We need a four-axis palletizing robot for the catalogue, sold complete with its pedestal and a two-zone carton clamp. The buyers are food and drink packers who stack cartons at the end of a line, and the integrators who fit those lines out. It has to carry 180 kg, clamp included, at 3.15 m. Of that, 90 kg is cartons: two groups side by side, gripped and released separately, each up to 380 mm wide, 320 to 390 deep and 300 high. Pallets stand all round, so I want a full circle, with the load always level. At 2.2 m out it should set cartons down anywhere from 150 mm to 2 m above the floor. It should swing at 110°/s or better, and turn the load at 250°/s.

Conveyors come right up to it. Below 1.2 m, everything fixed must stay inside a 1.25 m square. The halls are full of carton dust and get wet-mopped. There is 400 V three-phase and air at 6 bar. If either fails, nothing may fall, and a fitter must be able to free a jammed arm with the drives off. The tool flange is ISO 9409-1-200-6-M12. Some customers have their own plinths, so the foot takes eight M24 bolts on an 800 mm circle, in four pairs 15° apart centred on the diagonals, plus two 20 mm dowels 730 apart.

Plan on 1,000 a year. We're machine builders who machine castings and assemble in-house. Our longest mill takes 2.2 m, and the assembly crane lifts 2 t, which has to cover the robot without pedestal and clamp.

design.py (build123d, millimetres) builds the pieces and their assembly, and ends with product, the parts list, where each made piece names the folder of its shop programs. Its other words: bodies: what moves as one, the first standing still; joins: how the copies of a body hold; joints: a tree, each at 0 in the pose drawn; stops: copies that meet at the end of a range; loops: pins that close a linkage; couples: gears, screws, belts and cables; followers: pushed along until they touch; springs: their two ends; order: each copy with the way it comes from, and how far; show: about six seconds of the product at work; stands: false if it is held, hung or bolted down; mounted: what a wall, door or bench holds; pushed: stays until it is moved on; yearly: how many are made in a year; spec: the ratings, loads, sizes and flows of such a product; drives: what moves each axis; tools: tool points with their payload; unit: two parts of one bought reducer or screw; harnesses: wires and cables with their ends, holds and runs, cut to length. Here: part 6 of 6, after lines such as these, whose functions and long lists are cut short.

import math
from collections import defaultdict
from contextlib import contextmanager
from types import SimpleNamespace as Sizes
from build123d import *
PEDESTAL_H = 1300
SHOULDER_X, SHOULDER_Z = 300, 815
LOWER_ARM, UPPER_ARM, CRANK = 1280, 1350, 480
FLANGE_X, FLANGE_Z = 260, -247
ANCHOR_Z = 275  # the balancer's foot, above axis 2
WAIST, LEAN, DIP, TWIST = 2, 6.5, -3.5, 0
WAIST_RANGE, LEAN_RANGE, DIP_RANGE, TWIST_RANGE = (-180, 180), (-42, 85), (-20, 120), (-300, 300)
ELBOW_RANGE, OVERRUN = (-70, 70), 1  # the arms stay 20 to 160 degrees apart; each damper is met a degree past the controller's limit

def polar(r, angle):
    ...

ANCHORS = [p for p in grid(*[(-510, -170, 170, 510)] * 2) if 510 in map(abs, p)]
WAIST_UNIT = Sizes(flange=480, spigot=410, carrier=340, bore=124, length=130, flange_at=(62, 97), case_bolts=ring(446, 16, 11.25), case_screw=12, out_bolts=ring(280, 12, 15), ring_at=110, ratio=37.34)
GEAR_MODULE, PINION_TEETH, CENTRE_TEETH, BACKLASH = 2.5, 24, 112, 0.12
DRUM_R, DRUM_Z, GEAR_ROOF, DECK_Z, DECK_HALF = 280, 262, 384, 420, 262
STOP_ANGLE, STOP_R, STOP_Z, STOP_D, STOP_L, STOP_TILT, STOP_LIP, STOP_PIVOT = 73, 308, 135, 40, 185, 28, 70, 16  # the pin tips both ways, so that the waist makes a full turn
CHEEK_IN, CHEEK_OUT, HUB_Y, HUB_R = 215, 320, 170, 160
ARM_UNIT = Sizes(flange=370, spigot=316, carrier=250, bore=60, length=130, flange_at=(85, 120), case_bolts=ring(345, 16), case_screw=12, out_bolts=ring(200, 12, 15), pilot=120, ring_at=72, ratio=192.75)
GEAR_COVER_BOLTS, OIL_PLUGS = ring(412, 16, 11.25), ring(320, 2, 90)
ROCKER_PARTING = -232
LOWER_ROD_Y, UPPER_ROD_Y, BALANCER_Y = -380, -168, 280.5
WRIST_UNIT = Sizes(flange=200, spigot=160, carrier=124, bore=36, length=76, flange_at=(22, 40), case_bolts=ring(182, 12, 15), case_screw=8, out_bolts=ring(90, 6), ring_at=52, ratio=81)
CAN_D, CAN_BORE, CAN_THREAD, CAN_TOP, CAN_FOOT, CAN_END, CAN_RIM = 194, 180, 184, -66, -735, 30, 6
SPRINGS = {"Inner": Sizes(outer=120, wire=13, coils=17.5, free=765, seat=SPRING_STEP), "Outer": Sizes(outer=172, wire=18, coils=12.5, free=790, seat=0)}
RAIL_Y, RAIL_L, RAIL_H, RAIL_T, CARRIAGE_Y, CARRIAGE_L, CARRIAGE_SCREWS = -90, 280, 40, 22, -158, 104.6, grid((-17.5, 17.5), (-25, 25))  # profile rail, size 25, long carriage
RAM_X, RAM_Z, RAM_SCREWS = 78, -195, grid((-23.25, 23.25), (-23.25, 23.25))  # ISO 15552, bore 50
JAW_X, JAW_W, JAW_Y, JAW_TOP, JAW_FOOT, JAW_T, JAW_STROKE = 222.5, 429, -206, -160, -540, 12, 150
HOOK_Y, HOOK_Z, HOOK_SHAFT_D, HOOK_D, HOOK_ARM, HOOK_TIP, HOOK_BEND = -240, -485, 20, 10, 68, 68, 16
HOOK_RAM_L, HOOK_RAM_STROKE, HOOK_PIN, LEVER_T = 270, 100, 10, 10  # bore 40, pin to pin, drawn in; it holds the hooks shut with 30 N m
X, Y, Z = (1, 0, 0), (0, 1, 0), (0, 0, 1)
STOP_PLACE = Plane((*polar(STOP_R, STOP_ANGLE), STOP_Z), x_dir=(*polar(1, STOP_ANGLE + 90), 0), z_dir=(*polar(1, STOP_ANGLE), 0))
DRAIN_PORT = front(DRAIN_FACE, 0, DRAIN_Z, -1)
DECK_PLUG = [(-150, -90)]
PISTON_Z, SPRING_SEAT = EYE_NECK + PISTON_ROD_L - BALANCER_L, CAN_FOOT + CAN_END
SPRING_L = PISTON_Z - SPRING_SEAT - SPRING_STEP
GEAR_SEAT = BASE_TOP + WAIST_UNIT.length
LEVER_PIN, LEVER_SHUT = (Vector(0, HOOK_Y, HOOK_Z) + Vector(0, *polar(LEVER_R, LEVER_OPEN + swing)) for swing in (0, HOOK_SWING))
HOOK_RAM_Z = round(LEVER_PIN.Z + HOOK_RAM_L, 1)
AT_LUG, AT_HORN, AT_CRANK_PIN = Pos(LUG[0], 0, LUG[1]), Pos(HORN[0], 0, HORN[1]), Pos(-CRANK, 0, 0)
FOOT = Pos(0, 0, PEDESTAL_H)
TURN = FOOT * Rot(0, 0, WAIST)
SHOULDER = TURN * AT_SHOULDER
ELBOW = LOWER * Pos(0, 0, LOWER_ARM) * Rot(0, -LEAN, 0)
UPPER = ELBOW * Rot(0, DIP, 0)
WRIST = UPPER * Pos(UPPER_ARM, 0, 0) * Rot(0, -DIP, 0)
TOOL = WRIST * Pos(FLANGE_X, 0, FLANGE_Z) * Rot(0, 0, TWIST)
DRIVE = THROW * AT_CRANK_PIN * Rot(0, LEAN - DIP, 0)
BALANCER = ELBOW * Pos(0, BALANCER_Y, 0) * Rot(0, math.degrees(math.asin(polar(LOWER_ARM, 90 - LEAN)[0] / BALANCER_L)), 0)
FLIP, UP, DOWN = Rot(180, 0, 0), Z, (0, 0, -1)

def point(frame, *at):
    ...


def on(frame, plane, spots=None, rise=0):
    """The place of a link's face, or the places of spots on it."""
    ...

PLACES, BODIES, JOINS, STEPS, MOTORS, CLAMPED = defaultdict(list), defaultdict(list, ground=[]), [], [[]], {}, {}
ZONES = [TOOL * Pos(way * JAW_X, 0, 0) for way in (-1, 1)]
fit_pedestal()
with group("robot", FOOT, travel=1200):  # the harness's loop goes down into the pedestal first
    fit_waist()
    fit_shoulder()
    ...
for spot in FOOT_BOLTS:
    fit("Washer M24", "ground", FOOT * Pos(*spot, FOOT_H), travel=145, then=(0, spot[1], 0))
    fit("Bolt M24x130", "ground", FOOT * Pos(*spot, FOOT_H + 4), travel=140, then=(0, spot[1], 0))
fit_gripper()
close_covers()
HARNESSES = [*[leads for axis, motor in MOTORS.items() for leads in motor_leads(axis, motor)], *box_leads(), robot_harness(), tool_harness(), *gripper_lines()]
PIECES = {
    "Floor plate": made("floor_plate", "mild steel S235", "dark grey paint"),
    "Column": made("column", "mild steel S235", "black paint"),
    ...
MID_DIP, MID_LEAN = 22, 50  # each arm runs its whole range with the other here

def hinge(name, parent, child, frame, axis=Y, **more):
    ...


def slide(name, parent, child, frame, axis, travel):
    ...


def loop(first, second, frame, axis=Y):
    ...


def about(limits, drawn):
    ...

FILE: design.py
def pose(reach, height, **more):
    """Axes 2 and 3 for a flange so far from the waist and so high over the floor."""
    x, z = reach - SHOULDER_X - FLANGE_X, height - PEDESTAL_H - SHOULDER_Z - FLANGE_Z
    span = math.hypot(x, z)
    lean = 90 - math.degrees(math.atan2(z, x) + math.acos((span**2 + LOWER_ARM**2 - UPPER_ARM**2) / (2 * span * LOWER_ARM)))
    elbow = polar(LOWER_ARM, 90 - lean)
    return {"axis 2": round(lean - LEAN, 1), "axis 3": round(math.degrees(math.atan2(elbow[1] - z, x - elbow[0])) - DIP, 1), **{name.replace("_", " "): v for name, v in more.items()}}


def both(joint, travel):
    return {f"{joint} {k}": travel for k in (1, 2)}


OIL_WAYS = [(point(TURN, *DECK_PLUG[0], DECK_Z - 16), point(on(FOOT, DRAIN_PORT, rise=-24))), *[[point(SHOULDER, 0, way * (CHEEK_OUT - 4), z) for _, z in OIL_PLUGS] for way in (-1, 1)]]
HOOK_STROKE = round(math.hypot(LEVER_SHUT.Y - LEVER_PIN.Y, LEVER_SHUT.Z - HOOK_RAM_Z) - HOOK_RAM_L, 1)
product = {
    "name": "Four-axis palletizing robot, 180 kg, 3.15 m, with pedestal and carton clamp",
    "yearly": 1000,
    "pieces": PIECES,
    "bodies": dict(BODIES),
    "joins": JOINS,
    "joints": [
        hinge("axis 1", "ground", "frame", TURN * Pos(0, 0, DRUM_Z), Z, range=about(WAIST_RANGE, WAIST)),
        hinge("axis 2", "frame", "lower arm", SHOULDER * Pos(0, CHEEK_IN, 0), range=about(LEAN_RANGE, LEAN), after={"axis 3": MID_DIP - DIP, "axis 4": 90}),  # drawn right in, the gripper clears the frame only crosswise
        hinge("axis 3", "frame", "crank", SHOULDER * Pos(0, -CHEEK_IN, 0), range=about(DIP_RANGE, DIP), after={"axis 2": MID_LEAN - LEAN}),
        hinge("elbow", "lower arm", "upper arm", ELBOW, range=about(ELBOW_RANGE, DIP - LEAN)),
        hinge("wrist pivot", "upper arm", "wrist", WRIST),
        hinge("axis 4", "wrist", "tool", TOOL * Pos(0, 0, 70), Z, range=about(TWIST_RANGE, TWIST)),
        hinge("crank pin", "crank", "drive rod", DRIVE),
        hinge("rocker pivot", "lower arm", "rocker", ELBOW * Pos(0, ROCKER_PARTING, 0)),
        hinge("lug pin", "frame", "lower rod", SHOULDER * AT_LUG * Pos(0, LOWER_ROD_Y, 0)),
        hinge("rocker pin", "rocker", "upper rod", ELBOW * AT_HORN * Pos(0, UPPER_ROD_Y, 0)),
        hinge("balancer eye", "lower arm", "can", BALANCER),
        slide("balancer stroke", "can", "piston", BALANCER * Pos(0, 0, CAN_FOOT), DOWN, [-4, 290]),
        hinge("centre gear", "frame", "centre gear", TURN * Pos(0, 0, GEAR_SEAT), Z),
        hinge("stop pin", "ground", "stop pin", on(FOOT, STOP_PLACE), Z, range=[-2 * STOP_TILT, 0]),
        *[hinge(f"rotor {axis}", motor.body, f"rotor {axis}", motor.place * Pos(0, 0, motor.sizes.shield), Z) for axis, motor in MOTORS.items()],
        *[joint for k, zone in enumerate(ZONES, 1) for ram in [zone * Pos(0, LEVER_PIN.Y, HOOK_RAM_Z)] for joint in (
            slide(f"clamp {k}", "tool", f"jaw {k}", zone * Pos(RAM_X, CARRIAGE_Y, RAM_Z), Y, [0, JAW_STROKE]),
            hinge(f"hook shaft {k}", f"jaw {k}", f"hooks {k}", zone * Pos(0, HOOK_Y, HOOK_Z), X),
            hinge(f"hanger pin {k}", f"jaw {k}", f"hook cylinder {k}", ram, X),
            slide(f"hook stroke {k}", f"hook cylinder {k}", f"hook rod {k}", ram * Pos(0, 0, -150), DOWN, [0, HOOK_STROKE]))],
    ],
    "loops": [
        loop("drive rod", "upper arm", UPPER * AT_CRANK_PIN),
        loop("lower rod", "rocker", ELBOW * AT_LUG * Pos(0, LOWER_ROD_Y, 0)),
        loop("upper rod", "wrist", WRIST * AT_HORN * Pos(0, UPPER_ROD_Y, 0)),
        loop("piston", "frame", SHOULDER * Pos(0, BALANCER_Y, ANCHOR_Z)),
        *[loop(f"hook rod {k}", f"hooks {k}", zone * Pos(LEVER_PIN), X) for k, zone in enumerate(ZONES, 1)],
    ],
    "followers": [{"joint": "stop pin", "between": ["Stop pin-1", "Frame-1"], "pushed": True}],
    "stops": [{"joint": "stop pin", "at": at, "between": ["Stop pin-1", "Base-1"]} for at in (-2 * STOP_TILT, 0)],
    "couples": [
        {"follows": "centre gear", "drive": "axis 1", "ratio": WAIST_UNIT.ratio, "between": ["Waist reducer input-1", "Waist reducer carrier-1"], "unit": True},
        {"follows": "rotor 1", "drive": "centre gear", "ratio": -CENTRE_TEETH / PINION_TEETH, "between": ["Waist pinion-1", "Centre gear-1"]},
        {"follows": "rotor 2", "drive": "axis 2", "ratio": ARM_UNIT.ratio, "between": ["Arm reducer input gear-1", "Arm reducer carrier-1"], "unit": True},
        {"follows": "rotor 3", "drive": "axis 3", "ratio": -ARM_UNIT.ratio, "between": ["Arm reducer input gear-2", "Arm reducer carrier-2"], "unit": True},
        {"follows": "rotor 4", "drive": "axis 4", "ratio": WRIST_UNIT.ratio, "between": ["Wrist reducer input gear-1", "Wrist reducer carrier-1"], "unit": True},
    ],
    # Main motors: 31 N m rated (15 kPa in the air gap), 75 peak, the field weakened above 4050 rpm; wrist motor: 8.2 and 20; the gearing passes 85% of it, and on axes 2 to 4 the reducer's own rating is the limit.
    # Cylinders at 6 bar: rated is the pull, with which the clamps grip, and peak the push.
    "drives": [
        *[{"joint": f"axis {axis}", "by": [MOTORS[axis].stator, MOTORS[axis].rotor], "rated": rated, "peak": peak, "speed": speed, "brake": True}
          for axis, rated, peak, speed in ((1, 4590, 11000, 130), (2, 4900, 12200, 130), (3, 4900, 12200, 130), (4, 500, 1250, 300))],
        *[{"joint": f"clamp {k}", "by": [f"Clamp cylinder-{k}", f"Clamp cylinder rod-{k}"], "rated": 990, "peak": 1178, "speed": 400} for k in (1, 2)],
        *[{"joint": f"hook stroke {k}", "by": [f"Hook cylinder-{k}", f"Hook cylinder rod-{k}"], "rated": 661, "peak": 754, "speed": 400} for k in (1, 2)],
    ],
    "tools": [{"on": "Turning disc-1", "at": point(TOOL), "payload_kg": 180}],  # the gripper is part of it
    "springs": [{"copy": f"{name} spring-1", "from": ["can", point(BALANCER, 0, 0, z)], "to": ["piston", point(BALANCER, 0, 0, z + SPRING_L)]} for name, spring in SPRINGS.items() for z in [SPRING_SEAT + spring.seat]],
    "harnesses": HARNESSES,
    "order": STEPS[0],
    "show": [  # the hooks swing under the cartons once these are lifted, and out again before they are set down
        {"move": pose(2050, 2700), "seconds": 0.9},
        {"move": both("clamp", 60), "seconds": 0.4},
        {"move": pose(2050, 2760), "seconds": 0.3},
        {"move": {**pose(1900, 3150), **both("hook stroke", HOOK_STROKE)}, "seconds": 0.7},
        {"move": pose(2400, 2300, axis_1=-90, axis_4=90), "seconds": 1.6},
        {"move": pose(2400, 1310), "seconds": 1},
        {"move": both("hook stroke", 0), "seconds": 0.4},
        {"move": pose(2400, 1250), "seconds": 0.3},
        {"move": both("clamp", 0), "seconds": 0.4},
        {"move": pose(2400, 2300), "seconds": 0.9},
        {"move": {f"axis {axis}": 0 for axis in MOTORS}, "seconds": 1.5},
    ],
    "stands": False,
    "mounted": ["Floor plate-1", *[f"Anchor bolt-{k + 1}" for k in range(len(ANCHORS))]],
    # The robot weighs 1650 kg; the pedestal (670) and the gripper (80) are estimates.
    "spec": {"grams": 2400000, "mates": [["Turning disc-1", "PCD 200"], ["Base-1", "PCD 800"]],
             "flows": [{"of": "oil", "bar": 0.3, "bore": 8, "in": fill, "out": drain} for fill, drain in OIL_WAYS]},
}
